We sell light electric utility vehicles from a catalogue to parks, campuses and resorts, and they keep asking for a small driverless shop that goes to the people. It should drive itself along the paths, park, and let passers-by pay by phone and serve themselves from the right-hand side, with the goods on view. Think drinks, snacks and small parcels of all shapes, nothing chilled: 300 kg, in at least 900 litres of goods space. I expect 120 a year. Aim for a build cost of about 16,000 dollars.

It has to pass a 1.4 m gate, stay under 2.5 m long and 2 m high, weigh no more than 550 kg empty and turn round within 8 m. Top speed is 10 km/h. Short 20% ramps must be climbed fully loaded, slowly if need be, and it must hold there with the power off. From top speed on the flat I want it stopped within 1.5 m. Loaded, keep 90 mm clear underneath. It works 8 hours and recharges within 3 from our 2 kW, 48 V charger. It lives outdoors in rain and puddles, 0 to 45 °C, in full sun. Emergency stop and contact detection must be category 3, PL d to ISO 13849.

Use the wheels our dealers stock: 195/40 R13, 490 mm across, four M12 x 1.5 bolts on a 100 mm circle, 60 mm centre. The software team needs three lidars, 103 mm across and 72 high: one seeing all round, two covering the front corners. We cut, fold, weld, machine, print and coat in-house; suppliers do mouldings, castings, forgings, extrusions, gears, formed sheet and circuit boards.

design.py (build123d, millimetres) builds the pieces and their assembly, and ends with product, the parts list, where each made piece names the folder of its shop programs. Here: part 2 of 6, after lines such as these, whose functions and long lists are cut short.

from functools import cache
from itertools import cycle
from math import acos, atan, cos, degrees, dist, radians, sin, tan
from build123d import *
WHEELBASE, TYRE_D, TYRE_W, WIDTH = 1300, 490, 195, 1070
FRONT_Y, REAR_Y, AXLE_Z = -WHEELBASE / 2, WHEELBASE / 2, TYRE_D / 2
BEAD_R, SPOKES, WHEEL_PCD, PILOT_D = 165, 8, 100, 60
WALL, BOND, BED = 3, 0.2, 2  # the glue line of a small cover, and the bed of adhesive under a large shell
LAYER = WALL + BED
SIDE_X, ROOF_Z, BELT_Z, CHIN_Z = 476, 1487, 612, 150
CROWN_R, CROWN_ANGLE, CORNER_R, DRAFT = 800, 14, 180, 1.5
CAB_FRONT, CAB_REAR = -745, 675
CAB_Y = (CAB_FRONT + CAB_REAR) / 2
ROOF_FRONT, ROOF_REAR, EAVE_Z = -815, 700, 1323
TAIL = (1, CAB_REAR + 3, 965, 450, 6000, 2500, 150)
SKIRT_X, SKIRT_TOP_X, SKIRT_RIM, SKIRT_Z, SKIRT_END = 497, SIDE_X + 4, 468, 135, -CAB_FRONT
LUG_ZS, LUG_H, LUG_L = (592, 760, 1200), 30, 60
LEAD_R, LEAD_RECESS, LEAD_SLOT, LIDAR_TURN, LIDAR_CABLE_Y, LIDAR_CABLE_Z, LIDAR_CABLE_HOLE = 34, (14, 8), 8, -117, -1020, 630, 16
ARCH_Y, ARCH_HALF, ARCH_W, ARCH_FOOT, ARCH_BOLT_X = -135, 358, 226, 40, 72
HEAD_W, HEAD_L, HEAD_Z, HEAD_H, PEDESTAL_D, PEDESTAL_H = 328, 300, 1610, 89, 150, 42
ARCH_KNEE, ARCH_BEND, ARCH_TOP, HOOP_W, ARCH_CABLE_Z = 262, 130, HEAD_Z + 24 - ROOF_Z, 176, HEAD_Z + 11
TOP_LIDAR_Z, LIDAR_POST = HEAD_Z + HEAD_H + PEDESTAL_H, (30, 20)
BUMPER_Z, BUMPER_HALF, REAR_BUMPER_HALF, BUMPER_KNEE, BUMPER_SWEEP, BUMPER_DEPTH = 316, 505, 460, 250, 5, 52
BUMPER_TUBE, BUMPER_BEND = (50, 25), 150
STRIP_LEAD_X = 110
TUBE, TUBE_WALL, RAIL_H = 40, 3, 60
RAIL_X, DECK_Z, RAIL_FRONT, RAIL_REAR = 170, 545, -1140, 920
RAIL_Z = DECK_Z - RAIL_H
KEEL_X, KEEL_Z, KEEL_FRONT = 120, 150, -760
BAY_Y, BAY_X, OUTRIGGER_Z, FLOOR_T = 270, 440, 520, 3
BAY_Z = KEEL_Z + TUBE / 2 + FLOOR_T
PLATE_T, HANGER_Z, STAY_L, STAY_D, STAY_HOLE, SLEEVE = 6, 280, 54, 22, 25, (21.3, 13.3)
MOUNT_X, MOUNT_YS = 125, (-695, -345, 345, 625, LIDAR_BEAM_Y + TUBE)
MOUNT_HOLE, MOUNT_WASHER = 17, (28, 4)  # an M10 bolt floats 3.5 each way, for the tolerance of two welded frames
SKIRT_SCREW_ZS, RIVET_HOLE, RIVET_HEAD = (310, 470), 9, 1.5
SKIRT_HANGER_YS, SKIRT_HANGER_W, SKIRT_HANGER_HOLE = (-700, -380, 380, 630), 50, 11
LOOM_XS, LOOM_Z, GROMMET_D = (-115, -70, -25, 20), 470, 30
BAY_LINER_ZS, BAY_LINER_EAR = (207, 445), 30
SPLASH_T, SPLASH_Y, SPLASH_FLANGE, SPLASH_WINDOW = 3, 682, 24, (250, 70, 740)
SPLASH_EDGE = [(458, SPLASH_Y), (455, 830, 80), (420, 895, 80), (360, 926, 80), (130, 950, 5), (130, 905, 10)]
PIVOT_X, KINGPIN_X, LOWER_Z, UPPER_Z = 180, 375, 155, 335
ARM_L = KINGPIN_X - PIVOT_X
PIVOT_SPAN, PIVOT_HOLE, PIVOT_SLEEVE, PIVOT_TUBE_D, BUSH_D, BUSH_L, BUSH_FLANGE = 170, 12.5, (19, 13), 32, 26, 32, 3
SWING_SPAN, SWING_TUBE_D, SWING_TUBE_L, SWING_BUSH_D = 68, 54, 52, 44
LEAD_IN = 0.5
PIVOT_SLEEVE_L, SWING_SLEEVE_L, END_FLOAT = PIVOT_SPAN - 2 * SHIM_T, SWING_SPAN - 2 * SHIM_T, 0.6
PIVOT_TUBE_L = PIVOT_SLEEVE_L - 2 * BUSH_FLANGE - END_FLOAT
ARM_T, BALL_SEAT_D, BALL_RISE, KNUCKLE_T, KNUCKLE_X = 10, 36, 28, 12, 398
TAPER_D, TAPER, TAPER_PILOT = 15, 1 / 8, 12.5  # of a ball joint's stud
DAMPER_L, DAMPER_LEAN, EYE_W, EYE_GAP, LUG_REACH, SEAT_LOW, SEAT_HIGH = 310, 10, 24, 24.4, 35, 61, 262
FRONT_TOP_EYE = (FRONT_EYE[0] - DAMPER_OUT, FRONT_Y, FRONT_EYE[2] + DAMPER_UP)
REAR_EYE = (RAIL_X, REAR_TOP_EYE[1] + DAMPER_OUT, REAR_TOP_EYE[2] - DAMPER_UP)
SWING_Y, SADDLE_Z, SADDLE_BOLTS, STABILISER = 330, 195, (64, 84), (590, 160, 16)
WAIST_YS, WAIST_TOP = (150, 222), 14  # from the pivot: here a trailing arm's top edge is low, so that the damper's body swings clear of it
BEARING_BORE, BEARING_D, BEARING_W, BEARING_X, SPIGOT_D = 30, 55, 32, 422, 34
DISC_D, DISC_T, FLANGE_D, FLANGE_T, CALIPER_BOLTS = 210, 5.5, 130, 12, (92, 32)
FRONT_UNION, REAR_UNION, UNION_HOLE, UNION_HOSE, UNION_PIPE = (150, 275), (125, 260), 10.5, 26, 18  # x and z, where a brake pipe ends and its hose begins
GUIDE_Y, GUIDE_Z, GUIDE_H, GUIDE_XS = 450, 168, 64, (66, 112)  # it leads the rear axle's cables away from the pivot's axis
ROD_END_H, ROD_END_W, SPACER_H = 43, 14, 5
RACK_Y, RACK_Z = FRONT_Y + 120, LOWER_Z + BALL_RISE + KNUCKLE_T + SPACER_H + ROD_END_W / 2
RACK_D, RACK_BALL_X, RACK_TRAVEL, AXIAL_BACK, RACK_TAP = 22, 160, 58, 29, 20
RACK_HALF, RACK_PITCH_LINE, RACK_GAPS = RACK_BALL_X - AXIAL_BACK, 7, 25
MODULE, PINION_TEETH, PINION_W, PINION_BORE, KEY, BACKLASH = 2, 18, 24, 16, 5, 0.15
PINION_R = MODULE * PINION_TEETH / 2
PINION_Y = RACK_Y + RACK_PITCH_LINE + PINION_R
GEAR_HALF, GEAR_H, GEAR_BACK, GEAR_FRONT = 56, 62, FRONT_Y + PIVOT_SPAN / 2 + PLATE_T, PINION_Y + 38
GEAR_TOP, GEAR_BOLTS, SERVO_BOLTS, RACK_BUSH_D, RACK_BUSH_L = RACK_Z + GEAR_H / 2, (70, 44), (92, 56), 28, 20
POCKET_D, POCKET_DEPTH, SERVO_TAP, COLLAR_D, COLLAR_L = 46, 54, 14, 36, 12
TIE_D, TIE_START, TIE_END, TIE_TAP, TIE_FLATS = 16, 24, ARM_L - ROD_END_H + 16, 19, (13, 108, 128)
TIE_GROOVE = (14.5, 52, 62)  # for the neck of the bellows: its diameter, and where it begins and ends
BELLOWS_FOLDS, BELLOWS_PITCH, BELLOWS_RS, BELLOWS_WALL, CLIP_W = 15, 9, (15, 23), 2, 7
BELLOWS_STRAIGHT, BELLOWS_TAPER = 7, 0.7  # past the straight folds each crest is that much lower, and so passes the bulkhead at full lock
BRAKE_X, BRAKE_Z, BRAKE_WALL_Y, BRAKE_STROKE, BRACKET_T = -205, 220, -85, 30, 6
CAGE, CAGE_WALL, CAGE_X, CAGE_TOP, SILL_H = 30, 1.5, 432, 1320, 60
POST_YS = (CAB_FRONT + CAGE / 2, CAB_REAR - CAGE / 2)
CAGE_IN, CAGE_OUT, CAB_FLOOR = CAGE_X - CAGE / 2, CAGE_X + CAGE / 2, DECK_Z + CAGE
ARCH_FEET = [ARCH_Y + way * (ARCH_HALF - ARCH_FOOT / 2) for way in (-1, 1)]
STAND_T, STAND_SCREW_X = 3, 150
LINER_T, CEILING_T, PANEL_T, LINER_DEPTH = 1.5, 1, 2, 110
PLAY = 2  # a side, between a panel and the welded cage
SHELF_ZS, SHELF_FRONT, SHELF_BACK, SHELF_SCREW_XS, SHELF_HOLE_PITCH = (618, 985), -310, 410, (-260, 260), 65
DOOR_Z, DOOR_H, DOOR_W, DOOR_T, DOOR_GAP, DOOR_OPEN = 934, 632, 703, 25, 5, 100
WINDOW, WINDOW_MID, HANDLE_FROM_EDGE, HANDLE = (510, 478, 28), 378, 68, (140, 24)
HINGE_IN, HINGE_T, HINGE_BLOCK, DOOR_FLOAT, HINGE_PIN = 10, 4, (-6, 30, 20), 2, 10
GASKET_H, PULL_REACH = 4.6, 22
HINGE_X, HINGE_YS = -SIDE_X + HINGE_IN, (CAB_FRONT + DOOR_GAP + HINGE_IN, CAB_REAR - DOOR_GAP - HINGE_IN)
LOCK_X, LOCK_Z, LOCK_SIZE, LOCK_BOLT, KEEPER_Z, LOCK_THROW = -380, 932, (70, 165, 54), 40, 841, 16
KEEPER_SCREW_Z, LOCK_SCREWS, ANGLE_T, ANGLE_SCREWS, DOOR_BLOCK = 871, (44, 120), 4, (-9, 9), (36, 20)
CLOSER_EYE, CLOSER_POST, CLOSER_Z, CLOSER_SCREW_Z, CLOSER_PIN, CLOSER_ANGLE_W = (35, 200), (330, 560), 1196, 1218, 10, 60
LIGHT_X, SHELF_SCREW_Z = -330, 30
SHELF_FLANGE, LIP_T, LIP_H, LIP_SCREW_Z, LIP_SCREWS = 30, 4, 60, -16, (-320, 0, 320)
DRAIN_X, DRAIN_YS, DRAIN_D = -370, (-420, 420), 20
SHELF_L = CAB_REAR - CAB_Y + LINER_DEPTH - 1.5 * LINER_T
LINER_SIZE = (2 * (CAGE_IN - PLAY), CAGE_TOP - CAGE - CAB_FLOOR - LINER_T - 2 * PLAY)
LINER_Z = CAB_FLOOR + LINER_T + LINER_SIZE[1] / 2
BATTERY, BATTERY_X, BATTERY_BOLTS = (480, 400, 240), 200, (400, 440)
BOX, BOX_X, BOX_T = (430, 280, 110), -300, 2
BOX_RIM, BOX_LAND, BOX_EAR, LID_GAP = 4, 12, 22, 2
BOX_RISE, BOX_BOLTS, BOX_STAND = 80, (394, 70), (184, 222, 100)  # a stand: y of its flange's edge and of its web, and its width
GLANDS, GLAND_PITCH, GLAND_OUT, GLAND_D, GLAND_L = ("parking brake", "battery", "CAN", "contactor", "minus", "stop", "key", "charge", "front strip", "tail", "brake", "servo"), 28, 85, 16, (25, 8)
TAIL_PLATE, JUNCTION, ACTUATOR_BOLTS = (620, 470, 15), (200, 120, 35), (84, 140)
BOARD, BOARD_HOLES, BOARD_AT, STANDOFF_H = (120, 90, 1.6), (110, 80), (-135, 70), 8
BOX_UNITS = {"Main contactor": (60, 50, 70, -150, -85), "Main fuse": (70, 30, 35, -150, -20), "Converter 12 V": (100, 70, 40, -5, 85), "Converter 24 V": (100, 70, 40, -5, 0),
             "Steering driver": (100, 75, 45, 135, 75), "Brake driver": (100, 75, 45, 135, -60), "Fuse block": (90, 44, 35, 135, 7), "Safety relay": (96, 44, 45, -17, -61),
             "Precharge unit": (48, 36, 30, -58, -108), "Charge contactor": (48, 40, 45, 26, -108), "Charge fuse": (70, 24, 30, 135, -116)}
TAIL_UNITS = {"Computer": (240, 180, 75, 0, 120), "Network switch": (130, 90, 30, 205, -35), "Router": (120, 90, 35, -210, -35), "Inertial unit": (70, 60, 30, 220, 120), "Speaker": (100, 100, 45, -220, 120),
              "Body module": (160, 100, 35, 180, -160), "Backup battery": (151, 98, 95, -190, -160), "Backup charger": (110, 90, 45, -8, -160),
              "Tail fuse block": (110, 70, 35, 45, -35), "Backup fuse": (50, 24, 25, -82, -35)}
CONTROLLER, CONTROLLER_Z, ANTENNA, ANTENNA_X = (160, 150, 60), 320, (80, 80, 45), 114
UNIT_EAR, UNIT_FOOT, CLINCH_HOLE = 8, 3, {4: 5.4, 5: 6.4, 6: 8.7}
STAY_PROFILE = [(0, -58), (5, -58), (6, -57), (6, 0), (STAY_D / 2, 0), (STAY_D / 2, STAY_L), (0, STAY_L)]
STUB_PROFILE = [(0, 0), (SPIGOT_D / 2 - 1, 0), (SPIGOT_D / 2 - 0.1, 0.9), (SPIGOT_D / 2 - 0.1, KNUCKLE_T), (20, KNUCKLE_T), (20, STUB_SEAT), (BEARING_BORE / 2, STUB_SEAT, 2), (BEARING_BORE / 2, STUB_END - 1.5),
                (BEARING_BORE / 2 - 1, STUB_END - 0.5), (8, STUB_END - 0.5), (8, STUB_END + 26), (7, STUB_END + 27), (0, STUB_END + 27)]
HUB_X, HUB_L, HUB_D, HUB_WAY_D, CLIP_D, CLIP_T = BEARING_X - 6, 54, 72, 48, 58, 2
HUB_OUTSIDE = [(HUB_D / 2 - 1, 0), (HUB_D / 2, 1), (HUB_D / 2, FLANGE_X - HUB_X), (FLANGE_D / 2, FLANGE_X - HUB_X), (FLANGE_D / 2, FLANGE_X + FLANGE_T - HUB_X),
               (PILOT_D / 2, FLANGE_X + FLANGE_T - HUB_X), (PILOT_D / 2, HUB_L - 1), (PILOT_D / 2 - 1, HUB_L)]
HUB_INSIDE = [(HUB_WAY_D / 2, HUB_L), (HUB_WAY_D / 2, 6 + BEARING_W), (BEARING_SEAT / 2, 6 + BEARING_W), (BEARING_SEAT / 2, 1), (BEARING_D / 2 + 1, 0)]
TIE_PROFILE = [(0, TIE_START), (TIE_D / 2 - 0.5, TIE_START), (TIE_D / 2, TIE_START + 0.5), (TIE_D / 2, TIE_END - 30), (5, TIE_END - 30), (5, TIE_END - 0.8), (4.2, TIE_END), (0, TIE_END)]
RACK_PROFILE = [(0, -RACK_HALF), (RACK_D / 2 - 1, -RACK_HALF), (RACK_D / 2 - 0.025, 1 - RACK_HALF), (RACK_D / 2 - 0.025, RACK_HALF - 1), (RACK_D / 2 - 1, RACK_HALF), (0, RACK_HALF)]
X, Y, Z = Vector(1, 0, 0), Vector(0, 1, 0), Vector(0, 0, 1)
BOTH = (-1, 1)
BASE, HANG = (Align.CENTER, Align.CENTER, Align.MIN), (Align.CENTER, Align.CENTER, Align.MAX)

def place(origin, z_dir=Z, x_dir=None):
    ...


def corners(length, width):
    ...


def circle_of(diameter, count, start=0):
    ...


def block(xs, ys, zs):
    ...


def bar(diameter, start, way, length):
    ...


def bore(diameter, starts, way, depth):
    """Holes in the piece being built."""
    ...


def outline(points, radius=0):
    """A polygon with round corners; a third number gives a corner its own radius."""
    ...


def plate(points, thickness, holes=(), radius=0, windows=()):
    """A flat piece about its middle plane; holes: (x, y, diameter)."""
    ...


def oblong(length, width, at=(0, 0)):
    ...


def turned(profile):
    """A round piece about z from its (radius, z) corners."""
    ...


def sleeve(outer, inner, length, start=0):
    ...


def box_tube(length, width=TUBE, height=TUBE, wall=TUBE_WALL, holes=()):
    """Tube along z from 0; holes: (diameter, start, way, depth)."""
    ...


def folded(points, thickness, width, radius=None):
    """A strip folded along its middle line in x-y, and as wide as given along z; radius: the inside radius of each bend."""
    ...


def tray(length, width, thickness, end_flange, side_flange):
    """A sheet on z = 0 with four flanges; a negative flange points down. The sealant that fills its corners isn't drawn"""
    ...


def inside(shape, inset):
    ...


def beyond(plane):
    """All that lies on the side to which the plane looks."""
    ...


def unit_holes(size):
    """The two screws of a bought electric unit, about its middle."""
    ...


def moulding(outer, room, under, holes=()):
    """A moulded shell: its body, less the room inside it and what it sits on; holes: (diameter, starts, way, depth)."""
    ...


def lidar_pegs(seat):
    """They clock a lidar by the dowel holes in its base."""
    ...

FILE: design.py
def make_arch_hoop():
    top, foot = HEAD_Z - STAND_T / 2, ROOF_Z + STAND_T / 2
    half = [(ARCH_HALF - 7, foot), (ARCH_HALF - ARCH_FOOT + 5, foot), (ARCH_KNEE - 19, top)]
    with BuildPart() as hoop:
        add(Plane.YZ * folded(half + [(-y, z) for y, z in half[::-1]], STAND_T, HOOP_W, (STAND_T, 86, 86, STAND_T)))
        bore(CLINCH_HOLE[6], [(x, y - ARCH_Y, ROOF_Z) for x in (-ARCH_BOLT_X, ARCH_BOLT_X) for y in ARCH_FEET], Z, STAND_T)
        bore(20, [(0, ARCH_FEET[0] - ARCH_Y, ROOF_Z)], Z, STAND_T)
        bore(6.6, [(0, 0, HEAD_Z)], -Z, STAND_T)
    return hoop.part


def head_plan(inset):
    wide, long, cut = HEAD_W / 2 - inset, HEAD_L / 2 - inset, 26 - 0.6 * inset
    return [(a * x, a * y) for a in (1, -1) for x, y in ((wide, cut - long), (wide, long - cut), (wide - cut, long), (cut - wide, long))]


def head_body(inset):
    top, radius = HEAD_H - inset, PEDESTAL_D / 2 - inset
    with BuildPart() as body:
        extrude(outline(head_plan(inset)), amount=top, taper=DRAFT)
        chamfer(body.edges().group_by(Axis.Z)[-1], 14 - 0.6 * inset)
        add(turned([(0, top), (radius + 0.5, top), (radius - 0.5, top + PEDESTAL_H, 10 - inset), (0, top + PEDESTAL_H)]))
        if not inset:
            add(lidar_pegs(Pos(0, 0, top + PEDESTAL_H)))
    return body.part


def head_rim():
    return beyond(Plane((0, 0, 0), z_dir=-Z))


def make_arch_head():
    top = HEAD_H + PEDESTAL_H
    return moulding(head_body(0), head_body(WALL), head_rim(), [(6.6, [(0, 0, top)], -Z, WALL), (LEAD_RECESS[0], [(0, -LEAD_R, top)], -Z, WALL), (15, [(0, -HEAD_L / 2, ARCH_CABLE_Z - HEAD_Z)], Y, 2 * WALL)])


def make_head_floor():
    return plate(head_plan(WALL + 0.5), PANEL_T, [(0, 0, 6.6)], 2)


def make_lidar_post():
    return sleeve(*LIDAR_POST, HEAD_H + PEDESTAL_H - WALL - PANEL_T)


def make_lidar_shade():
    with BuildPart() as shade:
        Cylinder(70, 6, align=BASE)
    return shade.part


def bumper_line(half, out):
    """The line of a bumper, so far ahead of its core's back; y points away from the vehicle."""
    knee = BUMPER_KNEE + out * tan(radians(BUMPER_SWEEP / 2))
    end = (half + out * sin(radians(BUMPER_SWEEP)), out * cos(radians(BUMPER_SWEEP)) - (half - BUMPER_KNEE) * tan(radians(BUMPER_SWEEP)))
    return [(-end[0], end[1]), (-knee, out), (knee, out), end]


def bumper_bar(half, more=0, wall=None):
    """The core's box section along its line, so much larger all round."""
    high, deep = BUMPER_TUBE
    with BuildPart() as core:
        with BuildLine() as path:
            FilletPolyline(*bumper_line(half + more, deep / 2), radius=BUMPER_BEND)
        with BuildSketch(Plane(path.line @ 0, x_dir=Z, z_dir=path.line % 0)):
            RectangleRounded(high + 2 * more, deep + 2 * more, TUBE_WALL + 1 + more)
            if wall:
                RectangleRounded(high - 2 * wall, deep - 2 * wall, 1, mode=Mode.SUBTRACT)
        sweep()
    return core.part


def bumper_core(half):
    with BuildPart() as core:
        add(bumper_bar(half, wall=TUBE_WALL))
        bore(8, [(-STRIP_LEAD_X, 0, 0)], Y, BUMPER_TUBE[1])
    return core.part


def make_front_bumper_core():
    return bumper_core(BUMPER_HALF)


def make_rear_bumper_core():
    return bumper_core(REAR_BUMPER_HALF)


def contact_strip(half):
    """Rubber safety edge, 54 x 44, which laps the core; its end caps close the tube, and its lead leaves by a moulded sleeve."""
    back = BUMPER_DEPTH - 44
    with BuildPart() as strip:
        with BuildLine() as path:
            Polyline(*bumper_line(half, back))
        start = Plane(path.line @ 0, x_dir=Z, z_dir=path.line % 0)
        ahead = 1 if start.y_dir.Y > 0 else -1
        sweep(start * outline([(-27, 0, 0.5), (27, 0, 0.5), (27, 44 * ahead, 24), (-27, 44 * ahead, 24)]), path.line, transition=Transition.RIGHT)
        for end, way in enumerate(BOTH):
            cap = Plane(path.line @ end, x_dir=Z, z_dir=path.line % end)
            extrude(cap * outline([(-29, 0, 2), (29, 0, 2), (29, 46 * ahead, 26), (-29, 46 * ahead, 26)]), amount=6, both=True)
            extrude(cap * outline([(-29, -back * ahead), (29, -back * ahead), (29, back * ahead), (-29, back * ahead)], 2), amount=6, dir=cap.z_dir * way)
        add(bumper_bar(half, 0.1), mode=Mode.SUBTRACT)
        add(place((-STRIP_LEAD_X, -3, 0), Y) * sleeve(7.8, 5.2, BUMPER_TUBE[1] + 5))
    return strip.part


def make_bumper_stay():
    return turned(STAY_PROFILE)


# ---------------------------------------------------------------- frame


def make_main_rail():
    return box_tube(RAIL_REAR - RAIL_FRONT, TUBE, RAIL_H)


def make_cross_tube():
    return box_tube(2 * RAIL_X - TUBE)


def make_outrigger():
    return box_tube(BAY_X - RAIL_X)


def make_bay_beam():
    return box_tube(2 * BAY_X + TUBE)


def make_bay_stringer():
    return box_tube(2 * BAY_Y - TUBE)


def make_outer_post():
    foot = KEEL_Z + TUBE / 2
    return box_tube(OUTRIGGER_Z - KEEL_Z - TUBE, holes=[(RIVET_HOLE, (0, TUBE / 2, z - foot), -Y, TUBE_WALL) for z in SKIRT_SCREW_ZS])


def make_inner_post():
    foot = KEEL_Z + TUBE / 2
    return box_tube(RAIL_Z - foot, holes=[(RIVET_HOLE, (0, TUBE / 2, z - foot), -Y, TUBE_WALL) for z in BAY_LINER_ZS])


def make_keel():
    return box_tube(-KEEL_FRONT - BAY_Y - TUBE / 2)


def make_bumper_hanger():
    return box_tube(RAIL_Z - HANGER_Z, holes=[(SLEEVE[0] + 0.2, (0, -TUBE, BUMPER_Z - HANGER_Z), Y, 2 * TUBE)])


def make_hanger_sleeve():
    return sleeve(*SLEEVE, TUBE)


def box_bolts():
    return [(BOX_X - BOX[2] / 2 + x, y) for y, x in corners(*BOX_BOLTS)]


def actuator_bolts():
    return [(BRAKE_X + x, 95 + y) for x, y in corners(*ACTUATOR_BOLTS)]


def battery_bolts():
    return [(BATTERY_X + x, y) for x, y in corners(*BATTERY_BOLTS)]


def make_bay_floor():
    """The control box's screws and their driver come up through it."""
    holes = [(x, y, diameter) for places, diameter in ((box_bolts(), 12), (actuator_bolts(), CLINCH_HOLE[6]), (battery_bolts(), 9)) for x, y in places]
    return plate(oblong(2 * BAY_X + TUBE - 8, 2 * BAY_Y - TUBE - 1), FLOOR_T, holes, 5)


def make_box_stand():
    """The control box stands on two of them, with room below for its glands; y as in the vehicle."""
    edge, web, width = BOX_STAND
    with BuildPart() as stand:
        add(Plane.YZ * folded([(web, 0), (web, BOX_RISE - STAND_T / 2), (edge, BOX_RISE - STAND_T / 2)], STAND_T, width))
        bore(5.5, [(way * BOX_BOLTS[1] / 2, BOX_BOLTS[0] / 2, BOX_RISE) for way in BOTH], -Z, STAND_T)
    return stand.part


def make_bay_liner():
    """It closes the bay toward a tyre; x and y are the vehicle's x and z."""
    inner, outer, ear, top = RAIL_X + TUBE / 2 + 4, BAY_X + TUBE / 2, RAIL_X - BAY_LINER_EAR / 2, OUTRIGGER_Z + TUBE / 2 - 5
    (low, under), (over, high) = ([z + way * BAY_LINER_EAR / 2 for way in BOTH] for z in BAY_LINER_ZS)
    foot = RAIL_X + SWING_SPAN / 2 + 2 * PLATE_T
    edge = [(foot, KEEL_Z), (outer, KEEL_Z), (outer, top), (inner, top), (inner, high), (ear, high), (ear, over), (inner, over), (inner, under), (ear, under), (ear, low), (foot, low)]
    return plate(edge, PANEL_T, [(RAIL_X, z, 8) for z in BAY_LINER_ZS] + [(BAY_X, z, 8) for z in SKIRT_SCREW_ZS], 5)


def make_splash_plate():
    """It lies on the main rails and floors the tail; x and y as in the vehicle."""
    web, (length, width, y) = SPLASH_Y + SPLASH_T / 2, SPLASH_WINDOW
    with BuildPart() as part:
        add(Plane.YZ * folded([(web, SPLASH_FLANGE), (web, SPLASH_T / 2), (TAIL[2], SPLASH_T / 2)], SPLASH_T, WIDTH))
        edge = [(SPLASH_EDGE[0][0], SPLASH_Y - 1), (SPLASH_EDGE[0][0], SPLASH_Y + 20), *SPLASH_EDGE[1:]]
        extrude(outline(edge + [(-p[0], *p[1:]) for p in edge[::-1]]), amount=SPLASH_FLANGE, mode=Mode.INTERSECT)
        extrude(outline(oblong(length, width, (0, y)), 15), amount=SPLASH_T, mode=Mode.SUBTRACT)
    return part.part


def make_battery_rail():
    return plate(oblong(BATTERY[0], 30), 12, [(x, 0, 9) for x in (-BATTERY_BOLTS[0] / 2, BATTERY_BOLTS[0] / 2)], 5)


def make_controller_plate():
    unions = [(side * REAR_UNION[0], CONTROLLER_Z - REAR_UNION[1], UNION_HOLE) for side in BOTH]
    return plate(oblong(2 * RAIL_X + 20, 180), BOX_T, [(x, y, CLINCH_HOLE[4]) for x, y in unit_holes(CONTROLLER)] + unions, 5)


def make_loom_plate():
    high = 2 * (OUTRIGGER_Z - TUBE / 2 - LOOM_Z)
    return plate(oblong(LOOM_XS[-1] - LOOM_XS[0] + high, high, ((LOOM_XS[0] + LOOM_XS[-1]) / 2, 0)), BOX_T, [(x, 0, GROMMET_D) for x in LOOM_XS], 3)


def make_bulkhead():
    inner, outer, top = KEEL_X - TUBE / 2 - 0.2, KEEL_X + TUBE / 2 + 0.2, KEEL_Z + TUBE / 2
    half = [(inner, KEEL_Z), (inner, top), (outer, top), (outer, LOWER_Z - 25), (PIVOT_X + 25, LOWER_Z - 25, 20), (PIVOT_X + 25, UPPER_Z + 30, 20), (RAIL_X + 16, UPPER_Z + 70, 20), (RAIL_X + 16, RAIL_Z)]
    holes = [(x, z, PIVOT_HOLE) for x in (-PIVOT_X, PIVOT_X) for z in (LOWER_Z, UPPER_Z)] + [(x, RACK_Z + z, 9) for x, z in corners(*GEAR_BOLTS)]
    holes += [(side * FRONT_UNION[0], FRONT_UNION[1], UNION_HOLE) for side in BOTH]
    return plate(half + [(-p[0], *p[1:]) for p in half[::-1]], PLATE_T, holes, windows=[outline(oblong(250, 190, (0, 350)), 30)])


def make_damper_tower():
    reach = FRONT_TOP_EYE[0] - RAIL_X - TUBE / 2
    return plate([(-reach, -11), (-22, -17, 20), (17, -17, 15), (17, 17, 15), (-reach, 40)], PLATE_T, [(0, 0, 10.2)])


def make_eye_lug():
    return plate([(-24, -LUG_REACH), (24, -LUG_REACH), (16, 16, 14), (-16, 16, 14)], PLATE_T, [(0, 0, 10.2)])


def make_swing_lug():
    back = BAY_Y + TUBE / 2 - SWING_Y
    return plate([(back, KEEL_Z - 16 - LOWER_Z), (-10, -25, 20), (25, -25, 22), (25, 25, 22), (-10, 25, 20), (back, KEEL_Z + 16 - LOWER_Z)], PLATE_T, [(0, 0, PIVOT_HOLE)])


def make_mount_tab():
    half = RAIL_X - TUBE / 2 - MOUNT_X
    return plate([(-half, -half, 10), (half, -half), (half, half), (-half, half, 10)], PLATE_T, [(0, 0, MOUNT_HOLE)])


def make_skirt_bracket():
    reach = SKIRT_X - WALL - 0.1 - PANEL_T / 2 - BAY_X
    with BuildPart() as bracket:
        add(folded([(-16, PANEL_T / 2), (reach, PANEL_T / 2), (reach, -60)], PANEL_T, 44))
        bore(6.6, [(0, 0, 0)], Y, PANEL_T)
    return bracket.part


def make_skirt_hanger():
    """Bonded behind the skirt's top edge and screwed up into the cage; its wide hole lets the skirt grow in the sun. x and z as in the vehicle."""
    foot, pad = DECK_Z - RIVET_HEAD - PANEL_T / 2, SKIRT_TOP_X - WALL - 0.1 - PANEL_T / 2
    with BuildPart() as hanger:
        add(Plane.XZ * folded([(CAGE_X - 16, foot), (CAGE_X + 24, foot), (pad, BELT_Z - 22), (pad, BELT_Z - 1)], PANEL_T, SKIRT_HANGER_W))
        bore(SKIRT_HANGER_HOLE, [(CAGE_X, 0, DECK_Z)], -Z, 2 * PANEL_T)
    return hanger.part


# ---------------------------------------------------------------- suspension, hubs and brakes


def faced_tube(outer, inner, length):
    rim = [(inner / 2, length / 2), (outer / 2 - LEAD_IN, length / 2), (outer / 2, length / 2 - LEAD_IN)]
    return turned(rim + [(r, -z) for r, z in rim[::-1]])


def make_pivot_tube():
    return faced_tube(PIVOT_TUBE_D, BUSH_D, PIVOT_TUBE_L)


def make_pivot_sleeve():
    """The bolt clamps it and its two shims between the bulkheads, and the arm's bushes turn on it."""
    return faced_tube(*PIVOT_SLEEVE, PIVOT_SLEEVE_L)


def make_swing_tube():
    return sleeve(SWING_TUBE_D, SWING_BUSH_D, SWING_TUBE_L, -SWING_TUBE_L / 2)


def make_swing_bush():
    """Solid, and bonded to its sleeve. At about 1400 N/mm it gives 0.5 under the 640 N of the empty vehicle and 0.9 under the 1190 N of the laden one, of 12.5 of rubber."""
    half, seat = SWING_SLEEVE_L / 2 - 0.3, SWING_BUSH_D / 2 + 0.3
    side = [(PIVOT_SLEEVE[0] / 2, half), (16, half), (seat, SWING_TUBE_L / 2)]
    return turned(side + [(r, -z) for r, z in side[::-1]])


def wishbone(waist, *windows):
    root = PIVOT_TUBE_D / 2
    half = [(root, -68), (root + 25, -68, 30), (125, -waist, 60), (ARM_L + 30, -29, 26)]
    return plate(half + [(p[0], -p[1], *p[2:]) for p in half[::-1]], ARM_T, [(ARM_L, 0, BALL_SEAT_D)], windows=windows)


def make_lower_wishbone():
    return wishbone(44)


def make_upper_wishbone():
    return wishbone(54, outline([(34, -46, 12), (136, -36, 30), (136, 36, 30), (34, 46, 12)]))


def make_knuckle_web():
    front, high = -CALIPER_BOLTS[0] - 14, CALIPER_BOLTS[1] + 14
    holes = [(0, 0, SPIGOT_D)] + [(-CALIPER_BOLTS[0], z, 9) for z in (-CALIPER_BOLTS[1], CALIPER_BOLTS[1])]
    return plate([(36, -70), (36, 70), (-36, 70), (front, high), (front, -high), (-36, -70)], KNUCKLE_T, holes, 8)


def taper_seat(up):
    """The seat of a ball joint's stud in the plate being built, wide at its face toward up."""
    add(place(up * KNUCKLE_T / 2, -up) * Solid.make_cone(TAPER_D / 2, (TAPER_D - TAPER * KNUCKLE_T) / 2, KNUCKLE_T), mode=Mode.SUBTRACT)


def knuckle_ear_blank():
    web = KNUCKLE_X - KINGPIN_X
    return plate([(web, -30), (web, 30), (-22, 24, 18), (-22, -24, 18)], KNUCKLE_T, [(0, 0, TAPER_PILOT)])


def make_knuckle_ear():
    with BuildPart() as ear:
        add(knuckle_ear_blank())
        taper_seat(Z)
    return ear.part


def steering_arm_blank():
    web, x, y = KNUCKLE_X - KINGPIN_X, RACK_BALL_X + ARM_L - KINGPIN_X, RACK_Y - FRONT_Y
    return plate([(web, -30), (web, 30), (8, 48, 20), (x + 16, y + 16, 14), (x - 16, y + 16, 14), (-22, -24, 18)], KNUCKLE_T, [(0, 0, TAPER_PILOT), (x, y, 10)])


def steering_arm(up):
    with BuildPart() as arm:
        add(steering_arm_blank())
        taper_seat(up)
    return arm.part


def make_steering_arm():
    return steering_arm(-Z)


def make_mirrored_steering_arm():
    """The same blank, turned over."""
    return steering_arm(Z)


def make_stub_axle():
    return turned(STUB_PROFILE)


def make_hub():
    with BuildPart() as hub:
        add(turned(HUB_OUTSIDE + HUB_INSIDE))
        add(sleeve(CLIP_D, HUB_WAY_D, 2.15, BEARING_X - HUB_X - 2.15), mode=Mode.SUBTRACT)  # groove to DIN 472
        bore(12, [(x, y, 0) for x, y in circle_of(WHEEL_PCD, 4)], Z, HUB_L)
    return hub.part


def make_brake_disc():
    holes = [(x, y, 13) for x, y in circle_of(WHEEL_PCD, 4)] + [(x, y, 7) for d, start in ((168, 0), (190, 15)) for x, y in circle_of(d, 12, start)]
    with BuildPart() as disc:
        add(sleeve(DISC_D, PILOT_D + 0.3, DISC_T))
        for x, y, diameter in holes:
            bore(diameter, [(x, y, 0)], Z, DISC_T)
    return disc.part


def make_trailing_arm():
    axle, top = REAR_Y - SWING_Y, SADDLE_Z - LOWER_Z
    holes = [(0, 0, SWING_TUBE_D + 0.2), (REAR_EYE[1] - SWING_Y, REAR_EYE[2] - LOWER_Z, 10.2), (STABILISER[0] - SWING_Y, STABILISER[1] - LOWER_Z, STABILISER[2] + 0.2)]
    waist = [(y, WAIST_TOP, 40) for y in WAIST_YS[::-1]]
    return plate([(-35, -35, 33), (210, -33, 200), (axle + 50, -10, 20), (axle + 50, top), (axle - 52, top), *waist, (-35, 41, 33)], ARM_T, holes)


def make_axle_saddle():
    return plate(oblong(SADDLE_BOLTS[0] + 28, SADDLE_BOLTS[1] + 28), KNUCKLE_T, [(x, y, 10) for x, y in corners(*SADDLE_BOLTS)], 8)


def make_stabiliser_bar():
    """It ties the trailing arms together against side loads."""
    with BuildPart() as rod:
        Cylinder(STABILISER[2] / 2, 2 * RAIL_X + EYE_GAP + 2 * ARM_T + 12)
    return rod.part


def make_cable_guide():
    """It is welded between the inner trailing arms."""
    return plate(oblong(2 * RAIL_X - EYE_GAP - 2 * ARM_T, GUIDE_H), BOX_T, [(x, 0, GROMMET_D) for x in GUIDE_XS], 3)


def make_brake_bracket():
    """y and z as in the vehicle, from the floor under the cylinder's axis."""
    wall, high = BRAKE_WALL_Y - BRACKET_T / 2, BRAKE_Z - BAY_Z
    with BuildPart() as bracket:
        add(Plane.YZ * folded([(wall, high + 30), (wall, BRACKET_T / 2), (190, BRACKET_T / 2)], BRACKET_T, 104, (10,)))
        bore(6.6, [(x - BRAKE_X, y, 0) for x, y in actuator_bolts()], Z, BRACKET_T)
        bore(22, [(0, BRAKE_WALL_Y, high)], -Y, BRACKET_T)
        bore(9, [(x, BRAKE_WALL_Y, high) for x in (-30, 30)], -Y, BRACKET_T)
    return bracket.part


# ---------------------------------------------------------------- steering gear


def make_rack():
    """Along z, with its teeth toward x; the inner ball joints screw into its ends.
    The flat of the teeth's tips runs from end to end, so that air passes through the bushes from one bellows to the other."""
    pitch, flank = MODULE * radians(180), tan(radians(20))
    root, tip, half = RACK_PITCH_LINE - 1.25 * MODULE, RACK_PITCH_LINE + MODULE, pitch / 4 + BACKLASH / 2
    with BuildPart() as rack:
        add(turned(RACK_PROFILE))
        add(block((tip, RACK_D), (-RACK_D, RACK_D), (-RACK_HALF, RACK_HALF)), mode=Mode.SUBTRACT)
        with BuildSketch(Plane.XZ):
            with GridLocations(0, pitch, 1, RACK_GAPS):
                add(outline([(x, way * (half + (x - RACK_PITCH_LINE) * flank)) for x, way in ((root, -1), (tip + 1, -1), (tip + 1, 1), (root, 1))]))
        extrude(amount=RACK_D, both=True, mode=Mode.SUBTRACT)
        for end in BOTH:
            bore(12, [(0, 0, end * RACK_HALF)], Z * -end, RACK_TAP)
    return rack.part

def make_pinion():
    base, root, tip = PINION_R * cos(radians(20)), PINION_R - 1.25 * MODULE, PINION_R + MODULE
    involute = lambda r: (roll := ((r / base) ** 2 - 1) ** 0.5) - atan(roll)
    half = lambda r: (MODULE * radians(90) - BACKLASH) / (2 * PINION_R) + involute(PINION_R) - involute(max(r, base))
    at = lambda r, way: (r * cos(half(r)), way * r * sin(half(r)))
    radii = [base + (tip - base) * k / 4 for k in range(5)]
    with BuildSketch() as tooth:
        with BuildLine():
            for way in (-1, 1):
                Spline(*[at(r, way) for r in radii])
            Polyline(at(base, -1), at(root - 1, -1), at(root - 1, 1), at(base, 1))
            ThreePointArc(at(tip, -1), (tip, 0), at(tip, 1))
        make_face()
    with BuildPart() as pinion:
        with BuildSketch():
            Circle(root)
            with PolarLocations(0, PINION_TEETH):
                add(tooth.sketch)
        extrude(amount=PINION_W)
        bore(PINION_BORE, [(0, 0, 0)], Z, PINION_W)
        add(block((0, PINION_BORE / 2 + 2.3), (-KEY / 2, KEY / 2), (0, PINION_W)), mode=Mode.SUBTRACT)  # keyway to DIN 6885
    return pinion.part


def make_gear_housing():
    """About the rack's axis; the collars carry the bellows, and the servo's pilot sits in the pinion's pocket."""
    back, pinion = GEAR_BACK - RACK_Y, PINION_Y - RACK_Y
    with BuildPart() as housing:
        add(block((-GEAR_HALF, GEAR_HALF), (back, GEAR_FRONT - RACK_Y), (-GEAR_H / 2, GEAR_H / 2)))
        add([bar(COLLAR_D, (side * GEAR_HALF, 0, 0), X * side, COLLAR_L) for side in BOTH])
        bore(RACK_BUSH_D, [(-GEAR_HALF - COLLAR_L, 0, 0)], X, 2 * (GEAR_HALF + COLLAR_L))
        bore(POCKET_D, [(0, pinion, GEAR_H / 2)], -Z, POCKET_DEPTH)
        bore(8, [(x, back, z) for x, z in corners(*GEAR_BOLTS)], Y, 16)
        bore(6, [(x, pinion + y, GEAR_H / 2) for x, y in corners(*SERVO_BOLTS)], -Z, SERVO_TAP)
    return housing.part


def make_tie_rod():
    """z from the inner ball, in which it turns freely: a spanner on its flats screws it into the rod end and sets the toe."""
    (across, *ends), (neck, start, end) = TIE_FLATS, TIE_GROOVE
    with BuildPart() as rod:
        add(turned(TIE_PROFILE))
        bore(10, [(0, 0, TIE_START)], Z, TIE_TAP)
        add(sleeve(TIE_D + 1, neck, end - start, start), mode=Mode.SUBTRACT)
        add([block((-TIE_D, TIE_D), (side * across / 2, side * TIE_D), ends) for side in BOTH], mode=Mode.SUBTRACT)
    return rod.part


def make_bellows():
    """z from the middle of the rack, outward; its mouth is stretched over the housing's collar, and its neck lies in the tie rod's groove.
    The folds are 135 long as they stand, 193 and 77 at full lock, 238 pulled flat and 35 shut."""
    mouth, first, (neck, start, end) = COLLAR_D / 2 - 0.2, GEAR_HALF + COLLAR_L + BUSH_FLANGE + 1, TIE_GROOVE
    folds = [(BELLOWS_RS[k % 2] - k % 2 * BELLOWS_TAPER * max(0, k / 2 - BELLOWS_STRAIGHT), first + k * BELLOWS_PITCH / 2) for k in range(1, 2 * BELLOWS_FOLDS + 1)]
    inner = [(mouth, GEAR_HALF + 1), (mouth, first), *folds, (neck / 2, RACK_BALL_X + start + 0.2), (neck / 2, RACK_BALL_X + end - 0.2)]
    return turned(inner + [(r + BELLOWS_WALL, z) for r, z in inner[::-1]])


def make_rod_end_spacer():
    return sleeve(13, 10.2, SPACER_H)


# ---------------------------------------------------------------- control box


def unit_screws(units):
    return [(x + dx, y + dy) for *size, x, y in units.values() for dx, dy in unit_holes(size)]


def board_posts():
    return [(BOARD_AT[0] + x, BOARD_AT[1] + y) for x, y in corners(*BOARD_HOLES)]


def lid_screws():
    return [(way * (BOX[0] + BOX_EAR) / 2, y) for way in (-1, 1) for y in (-105, 0, 105)]


def gland_places():
    """On the underside of the box, with z downward; the last is the drain's."""
    return [place((GLAND_PITCH * (k - len(GLANDS) / 2), -BOX[1] / 2, GLAND_OUT), -Y, Z) for k in range(len(GLANDS) + 1)]


def make_control_box():
    """Back, floor and top; open toward z, with y upward."""
    length, high, deep = BOX
    edge = (high - BOX_T) / 2
    with BuildPart() as box:
        add(Plane.YZ * folded([(-edge, deep), (-edge, BOX_T / 2), (edge, BOX_T / 2), (edge, deep)], BOX_T, length))
        bore(CLINCH_HOLE[4], [(x, y, 0) for x, y in unit_screws(BOX_UNITS)], Z, BOX_T)
        bore(4.2, [(x, y, 0) for x, y in board_posts()], Z, BOX_T)
        bore(CLINCH_HOLE[5], [(x, -high / 2, deep / 2 + z) for x, z in corners(*BOX_BOLTS)], Y, BOX_T)
        bore(GLAND_D + 0.3, [spot.position for spot in gland_places()], Y, BOX_T)
    return box.part


def make_box_end():
    half = BOX[1] / 2 - BOX_T
    return plate([(-half, BOX_T, BOX_T), (half, BOX_T, BOX_T), (half, BOX[2]), (-half, BOX[2])], BOX_T)


def box_mouth():
    return outline(oblong(BOX[0] - 2 * BOX_LAND, BOX[1] - 2 * BOX_LAND), 5)


def make_box_rim():
    """Its ears carry the lid's screws outside the seal."""
    return plate(oblong(BOX[0] + 2 * BOX_EAR, BOX[1]), BOX_RIM, [(x, y, 7.1) for x, y in lid_screws()], 3, [box_mouth()])


def make_box_gasket():
    return plate(oblong(BOX[0] - 4, BOX[1] - 4), 3, radius=10, windows=[box_mouth()])


def make_control_box_lid():
    edge = BOX[1] / 2 + BOX_T / 2 - 3
    with BuildPart() as lid:
        add(Plane.YZ * folded([(-edge, 16), (-edge, BOX_T / 2), (edge, BOX_T / 2), (edge, 16)], BOX_T, BOX[0] + 2 * BOX_EAR))
        bore(4.5, [(x, y, 0) for x, y in lid_screws()], Z, BOX_T)
    return lid.part


def make_controller_board():
    with BuildPart() as board:
        Box(*BOARD, align=BASE)
        bore(3.2, [(x, y, 0) for x, y in corners(*BOARD_HOLES)], Z, BOARD[2])
    return board.part


# ---------------------------------------------------------------- cabinet


def cage_tube(length, holes=()):
    return box_tube(length, CAGE, CAGE, CAGE_WALL, holes)


def screw_way(z):
    """A screw's head passes the near wall of a tube and bears on the far one."""
    return [(12, (0, 0, z), -Y, CAGE), (6.6, (0, 0, z), Y, CAGE)]


def make_cage_rail():
    return cage_tube(CAB_REAR - CAB_FRONT)


def make_floor_rail():
    """Rivet nuts in its underside take the skirt's hangers."""
    return cage_tube(CAB_REAR - CAB_FRONT, [(RIVET_HOLE, (0, CAGE / 2, y - CAB_FRONT), -Y, CAGE_WALL) for y in SKIRT_HANGER_YS])


def make_corner_post():
    return cage_tube(CAGE_TOP - CAGE - CAB_FLOOR, [hole for z in LUG_ZS for hole in screw_way(z - CAB_FLOOR)])


def make_centre_post():
    return cage_tube(CAGE_TOP - CAGE - CAB_FLOOR)


def make_joist():
    return cage_tube(2 * CAGE_IN)


def make_roof_joist():
    return cage_tube(2 * CAGE_IN, [hole for x in (-STAND_SCREW_X, STAND_SCREW_X) for hole in screw_way(CAGE_IN + x)])


def make_sill_strip():
    return plate(oblong(POST_YS[1] - CAB_Y - CAGE, SILL_H), FLOOR_T)


def make_mount_pad():
    return plate(oblong(40, 40), ARM_T, [(0, 0, 10)], 4)


def make_hinge_bracket():
    """About the door's pivot: x toward the cage, y toward the door's middle."""
    cage = SIDE_X - HINGE_IN - CAGE_OUT
    return plate([(-7.8, -10, 6), (cage, -10), (cage, 14), (-7.8, 14, 6)], HINGE_T, [(0, 0, 8)])


def make_closer_post():
    """As wide as the joist, so that its seams lie on the joist's side walls."""
    with BuildPart() as post:
        Box(CAGE, CAGE, CAGE_TOP - CAGE - CLOSER_Z, align=BASE)
        bore(6, [(0, 0, 0)], Z, 16)
    return post.part


def make_cabinet_floor():
    return plate(oblong(LINER_SIZE[0], CAB_REAR - CAB_FRONT), LINER_T, [(DRAIN_X, y - CAB_Y, DRAIN_D) for y in DRAIN_YS], 2)


def make_side_liner():
    """It closes both compartments on the left: bonded to rails and posts, x along the vehicle and y as its z."""
    low = DECK_Z + 5
    return plate(oblong(CAB_REAR - CAB_FRONT, CAGE_TOP - low, (0, (CAGE_TOP + low) / 2)), CEILING_T, radius=2)


def make_cabinet_bed():
    """Adhesive sealant in the play round floor, partition and end liners."""
    edge, top, flat = CAGE_IN - PLAY, CAGE_TOP - CAGE, CAGE / 2 - CAGE_WALL - 1
    with BuildPart() as bed:
        for side in BOTH:
            gap, bead = (side * edge, side * CAGE_IN), (CAB_FLOOR, CAB_FLOOR + LINER_T + PLAY)
            add([block(gap, (CAB_FRONT, CAB_REAR), bead), block(gap, (CAB_Y - 4, CAB_Y + 4), (CAB_FLOOR, CAGE_TOP))])
            add([block(gap, (y - flat, y + flat), (CAB_FLOOR, top)) for y in POST_YS])
            add([block((side * CAGE_IN, side * (CAGE_IN + 8)), (CAB_Y + way * CAGE / 2, y - way * CAGE / 2), bead) for y, way in zip(POST_YS, BOTH)])
        add([block((-edge, edge), (y - flat, y + flat), (top - 2 * PLAY, top)) for y in POST_YS])
    return bed.part


def lead_ins():
    return [(LOCK_X, CAB_Y + way * 60) for way in (-1, 1)]


def make_ceiling():
    holes = [(x, y - CAB_Y, 6.6) for x in (-STAND_SCREW_X, STAND_SCREW_X) for y in ARCH_FEET] + [(x, y - CAB_Y, 28) for x, y in lead_ins()]
    return plate(oblong(2 * CAGE_OUT, CAB_REAR - CAB_FRONT), CEILING_T, holes, 2)


def make_end_liner():
    with BuildPart() as liner:
        add(tray(*LINER_SIZE, LINER_T, LINER_DEPTH + CAGE, LINER_DEPTH + CAGE))
        bore(CLINCH_HOLE[4], [(x, z + SHELF_SCREW_Z - LINER_Z, 0) for x in SHELF_SCREW_XS for z in SHELF_ZS], Z, LINER_T)
    return liner.part


def make_partition():
    """x and z as in the vehicle."""
    low, high = CAB_FLOOR + 1.5 * LINER_T, CAGE_TOP - LINER_T / 2
    with BuildPart() as partition:
        add(Plane.YZ * folded([(25, low), (0, low), (0, high), (25, high)], LINER_T, LINER_SIZE[0]))
        bore(4.5, [(x, -2, z + SHELF_SCREW_Z) for x in SHELF_SCREW_XS for z in SHELF_ZS], Y, 4)
        bore(4.5, [(LOCK_X + x, -2, LOCK_Z + z) for x, z in corners(*LOCK_SCREWS)], Y, 4)
    return partition.part


def make_shelf():
    """x along the vehicle, y toward the doors."""
    middle = (SHELF_FRONT + SHELF_BACK) / 2
    with BuildPart() as shelf:
        add(tray(SHELF_L, SHELF_BACK - SHELF_FRONT, LINER_T, 55, -SHELF_FLANGE))
        bore(CLINCH_HOLE[4], [(x, middle - SHELF_FRONT, LIP_SCREW_Z) for x in LIP_SCREWS], -Y, LINER_T)
        bore(4.5, [(-SHELF_L, middle - x, SHELF_SCREW_Z) for x in SHELF_SCREW_XS], X, 2 * SHELF_L)
        row = range(SHELF_SCREW_XS[0], SHELF_BACK - 15, SHELF_HOLE_PITCH)  # for dividers
        bore(8, [(-SHELF_L, middle - x, SHELF_SCREW_Z) for x in row if x not in SHELF_SCREW_XS], X, 2 * SHELF_L)
    return shelf.part


def make_shelf_lip():
    """A clear riser along the shelf's open edge keeps the goods on; y from the shelf's underside."""
    low, high = LINER_T - SHELF_FLANGE, LINER_T + LIP_H
    return plate(oblong(SHELF_L - 10, high - low, (0, (high + low) / 2)), LIP_T, [(x, LIP_SCREW_Z, 5.5) for x in LIP_SCREWS], 6)


def make_shelf_rib():
    return cage_tube(SHELF_L - 10)


def make_header():
    """One over each door."""
    face, top = -SIDE_X + PANEL_T / 2, EAVE_Z - PANEL_T / 2
    with BuildPart() as header:
        add(Plane.XZ * folded([(face, DOOR_Z + DOOR_H / 2 + 4), (face, top), (-CAGE_IN - 3, top)], PANEL_T, (CAB_REAR - CAB_FRONT - BED) / 2))
    return header.part


def make_left_wall():
    face, top, low = SIDE_X - PANEL_T / 2, EAVE_Z - PANEL_T / 2, BELT_Z + 4
    rail = CAGE_OUT + CEILING_T + PANEL_T / 2
    with BuildPart() as wall:
        add(Plane.XZ * folded([(rail, DECK_Z + 5), (rail, low), (face, low), (face, top), (CAGE_IN + 3, top)], PANEL_T, CAB_REAR - CAB_FRONT))
    return wall.part


def make_arch_stand():
    foot, crown = CAGE_TOP + CEILING_T + STAND_T / 2, ROOF_Z - WALL - STAND_T / 2
    with BuildPart() as stand:
        add(Plane.XZ * folded([(-175, foot), (-120, foot), (-120, crown), (120, crown), (120, foot), (175, foot)], STAND_T, 50))
        bore(6.6, [(x, 0, ROOF_Z) for x in (-ARCH_BOLT_X, ARCH_BOLT_X)], -Z, 10)
        bore(20, [(0, 0, ROOF_Z)], -Z, 10)
        bore(CLINCH_HOLE[6], [(x, 0, CAGE_TOP) for x in (-STAND_SCREW_X, STAND_SCREW_X)], Z, 10)
    return stand.part


def make_computer_plate():
    with BuildPart() as part:
        add(tray(*TAIL_PLATE[:2], BOX_T, TAIL_PLATE[2], TAIL_PLATE[2]))
        bore(CLINCH_HOLE[4], [(-x, y, 0) for x, y in unit_screws(TAIL_UNITS)], Z, BOX_T)
    return part.part


# ---------------------------------------------------------------- doors: x toward the meeting edge, z inward


def window(more=0):
    return outline(oblong(WINDOW[0] + 2 * more, WINDOW[1] + 2 * more, (DOOR_W / 2 - WINDOW_MID, 0)), WINDOW[2] + more)


def make_door_skin():
    pivot = HINGE_IN - DOOR_W / 2
    with BuildPart() as door:
        add(tray(DOOR_W, DOOR_H, PANEL_T, DOOR_T, DOOR_T))
        for cut in (window(), outline(oblong(HANDLE[1], HANDLE[0], (DOOR_W / 2 - HANDLE_FROM_EDGE, 0)), 3)):
            extrude(cut, amount=PANEL_T, mode=Mode.SUBTRACT)
        bore(5.1, [(pivot, -DOOR_H, HINGE_IN)], Y, 2 * DOOR_H)
    return door.part


def make_door_liner():
    half, high = DOOR_W / 2 - PANEL_T - 0.1, DOOR_H / 2 - PANEL_T - 0.1
    x, y = HINGE_IN - DOOR_W / 2 + HINGE_BLOCK[1] + 0.1, high - HINGE_BLOCK[2]
    keeper, closer = CAB_Y - LOCK_BOLT - HINGE_YS[0], CLOSER_EYE[1]
    holes = [(HINGE_IN - DOOR_W / 2 + along, z - DOOR_Z, 5.5) for off in ANGLE_SCREWS for along, z in ((keeper, KEEPER_SCREW_Z + off), (closer + off, CLOSER_SCREW_Z))]
    return plate([(x, -high), (half, -high), (half, high), (x, high), (x, y), (-half, y), (-half, -y), (x, -y)], PANEL_T, holes, windows=[window()])


def make_glazing_tape():
    with BuildPart() as tape:
        extrude(window(12), amount=2)
        extrude(window(), amount=2, mode=Mode.SUBTRACT)
    return tape.part


def make_door_gasket():
    """As on a cooler: a foot on the door, a thin web, and a magnet strip that draws itself onto the steel cage."""
    width, height = POST_YS[1] - CAB_Y - 8, DOOR_H - 6
    rim = outline(oblong(width, height), 12)
    with BuildPart() as gasket:
        extrude(rim, amount=GASKET_H)
        extrude(inside(rim, 10), amount=GASKET_H, mode=Mode.SUBTRACT)
        extrude(Plane.XY.offset(0.8) * inside(rim, 0.6), amount=1.8, mode=Mode.SUBTRACT)
    return gasket.part


def make_hinge_block():
    near, far, high = HINGE_BLOCK
    with BuildPart() as part:
        add(block((near, DOOR_T - HINGE_IN), (near, far), (-high / 2, high / 2)))
        bore(5, [(0, 0, -high)], Z, 2 * high)
    return part.part


def make_door_block():
    """It fills the door between skin and liner where an angle is screwed on."""
    with BuildPart() as part:
        Box(*DOOR_BLOCK, DOOR_T - 2 * PANEL_T, align=BASE)
        bore(5, [(x, 0, 0) for x in ANGLE_SCREWS], Z, DOOR_T)
    return part.part


def door_angle(foot, top, reach, width):
    """x from the door's inner face, z as in the vehicle."""
    return Plane.XZ * folded([(ANGLE_T / 2, top), (ANGLE_T / 2, foot + ANGLE_T / 2), (reach + 13, foot + ANGLE_T / 2)], ANGLE_T, width)


def make_lock_keeper():
    reach = LOCK_X + SIDE_X - DOOR_T
    with BuildPart() as keeper:
        add(door_angle(KEEPER_Z, KEEPER_SCREW_Z + DOOR_BLOCK[0] / 2, reach, 26))
        bore(5.5, [(0, 0, KEEPER_SCREW_Z + z) for z in ANGLE_SCREWS], X, ANGLE_T)
        with BuildSketch(Plane((reach, 0, KEEPER_Z))):
            SlotOverall(16, 10.5, rotation=90)
        extrude(amount=ANGLE_T, mode=Mode.SUBTRACT)
    return keeper.part


def make_closer_angle():
    reach = CLOSER_EYE[0] + HINGE_IN - DOOR_T
    with BuildPart() as angle:
        add(door_angle(CLOSER_Z, CLOSER_SCREW_Z + 9, reach, CLOSER_ANGLE_W))
        bore(5.5, [(0, y, CLOSER_SCREW_Z) for y in ANGLE_SCREWS], X, ANGLE_T)
        bore(6.2, [(reach, 0, CLOSER_Z)], Z, ANGLE_T)
    return angle.part


# ---------------------------------------------------------------- standard parts

HEXAGONS = {4: (7, 2.8, 3.2), 6: (10, 4, 5.2), 8: (13, 5.3, 6.8), 10: (16, 6.4, 8.4), 12: (18, 7.5, 10.8), 16: (24, 10, 14.8)}  # across flats, head, nut


def hexagon(d, high):
    flats = HEXAGONS[d][0]
    with BuildPart() as part:
        with BuildSketch():
            RegularPolygon(flats / 2, 6, major_radius=False)
        extrude(amount=high)
        add(turned([(0, 0), (flats * 0.6, 0), (flats * 0.6, high - flats / 14), (flats / 2, high), (0, high)]), mode=Mode.INTERSECT)
    return part.part


@cache
def bolt(d, length):
    with BuildPart() as part:
        add(hexagon(d, HEXAGONS[d][1]))
        Cylinder(d / 2, length, align=HANG)
    return part.part


@cache
def screw(d, length, head=None):
    across, high = head or ({3: 5.5, 4: 7, 5: 8.5, 6: 10, 8: 13, 10: 16}[d], d)
    with BuildPart() as part:
        add(turned([(0, -length), (d / 2, -length), (d / 2, 0), (across / 2, 0), (across / 2, high, high / 5), (0, high)]))
        with BuildSketch(Plane.XY.offset(high)):
            RegularPolygon(0.39 * d, 6, major_radius=False)
        extrude(amount=-high / 2, mode=Mode.SUBTRACT)
    return part.part


def tapping_screw(length):
    return screw(4.2, length, (8, 3.1))


def with_washer(fastener, diameter, thickness):
    """A screw with a captive washer under its head; the washer's play isn't drawn"""
    with BuildPart() as part:
        add(fastener)
        Cylinder(diameter / 2, thickness, align=HANG)
    return part.part


def button_screw(d, length):
    across, high, key = {4: (7.6, 2.2, 2.5), 6: (10.5, 3.3, 4)}[d]
    dome = [(across / 2 * r, high * z) for r, z in ((1, 0), (1, 0.15), (0.9, 0.42), (0.69, 0.76), (0.44, 1), (0, 1))]
    with BuildPart() as part:
        add(turned([(0, -length), (d / 2, -length), (d / 2, 0), *dome]))
        with BuildSketch(Plane.XY.offset(high)):
            RegularPolygon(key / 2, 6, major_radius=False)
        extrude(amount=-0.35 * d, mode=Mode.SUBTRACT)
    return part.part


@cache
def nut(d, thin=False):
    flats, _, high = HEXAGONS[d]
    with BuildPart() as part:
        add(hexagon(d, d / 2 if thin else high))
        if not thin:
            Cone(0.47 * flats, 0.4 * flats, high + 0.3 * d, align=BASE)
        bore(d, [(0, 0, 0)], Z, 2 * d)
    return part.part


def clinch_nut(d):
    shank, (across, high) = CLINCH_HOLE[d] / 2, {4: (7.9, 2), 5: (8.7, 2), 6: (11, 4)}[d]
    return turned([(d / 2, -0.9), (shank, -0.9), (shank, 0), (across / 2, 0), (across / 2, high), (d / 2, high)])


def make_rivet_nut():  # as it is before setting
    return turned([(3, -14), (RIVET_HOLE / 2, -14), (RIVET_HOLE / 2, 0), (6.5, 0), (6.5, RIVET_HEAD), (3.6, RIVET_HEAD), (3.6, -7.5), (3, -7.5)])


def make_dome_nut():
    with BuildPart() as part:
        add(hexagon(4, 3.2))
        add(turned([(0, 0), (3.3, 0), (3.3, 8, 3.2), (0, 8)]))
        bore(4, [(0, 0, 0)], Z, 4.8)
    return part.part


def flanged_bush(inner, outer, length, flange, thick, tight=0.05):
    """The flange stands on z = 0, the bush below it with its lead-in; it is a press fit in a hole of its outer size."""
    seat, way, tip, lead_in = (outer + tight) / 2, inner / 2 + 0.01, thick - length, (outer - inner) / 8
    return turned([(way, tip), (seat - lead_in, tip), (seat, tip + 2 * lead_in), (seat, 0), (flange / 2, 0), (flange / 2, thick), (way, thick)])


def circlip(outer, inner, thickness):
    with BuildPart() as clip:
        add(sleeve(outer, inner, thickness))
        add(block((0, outer), (-6, 6), (0, thickness)), mode=Mode.SUBTRACT)
    return clip.part


def grommet(hole, sheet):  # a membrane that the cables pierce isn't drawn
    way, neck, lip = hole / 2 - 4, hole / 2, hole / 2 + 3
    return turned([(way, -3), (lip, -3), (lip, 0), (neck, 0), (neck, sheet), (lip, sheet), (lip, sheet + 3), (way, sheet + 3)])


def make_lidar_bush():
    """The lidar's M8 plug passes it."""
    deep, seat, way = 2 * LAYER + WALL + 0.3, LIDAR_CABLE_HOLE / 2 + 0.015, 12.7 / 2
    return turned([(way, -deep - 1.5), (seat + 1.5, -deep - 1.5), (seat + 1.5, -deep), (seat, -deep), (seat, -0.5), (way, -0.5)])


def make_floor_drain():  # its lips are drawn round
    neck, way = DRAIN_D / 2, DRAIN_D / 2 - 4
    return turned([(0.2, -22), (1.5, -22), (way + 2, -3), (neck + 3, -3), (neck + 3, 0), (neck, 0), (neck, LINER_T), (neck + 3, LINER_T), (neck + 3, LINER_T + 1), (way, LINER_T + 1), (way, -3)])


def screwed_fitting(profile, flats, high, way):
    """A turned body with a hexagon on z = 0, and a way through it."""
    with BuildPart() as part:
        add(turned(profile))
        with BuildSketch():
            RegularPolygon(flats / 2, 6, major_radius=False)
        extrude(amount=high)
        Cylinder(way / 2, 100, mode=Mode.SUBTRACT)
    return part.part


def make_cable_gland():  # the seal that closes on the cable isn't drawn
    high, thread = GLAND_L
    return screwed_fitting([(0, -thread), (GLAND_D / 2, -thread), (GLAND_D / 2, 0), (7.6, 0), (7.6, 5.5), (10.6, 5.5), (10.6, 19), (10, 20.5), (7.6, high), (0, high)], 19, 3.5, 10.4)


def make_box_drain():  # its labyrinth and the cross holes at the box's floor aren't drawn
    return screwed_fitting([(0, -GLAND_L[1]), (GLAND_D / 2, -GLAND_L[1]), (GLAND_D / 2, 12, 2), (0, 12)], 19, 8, 4)
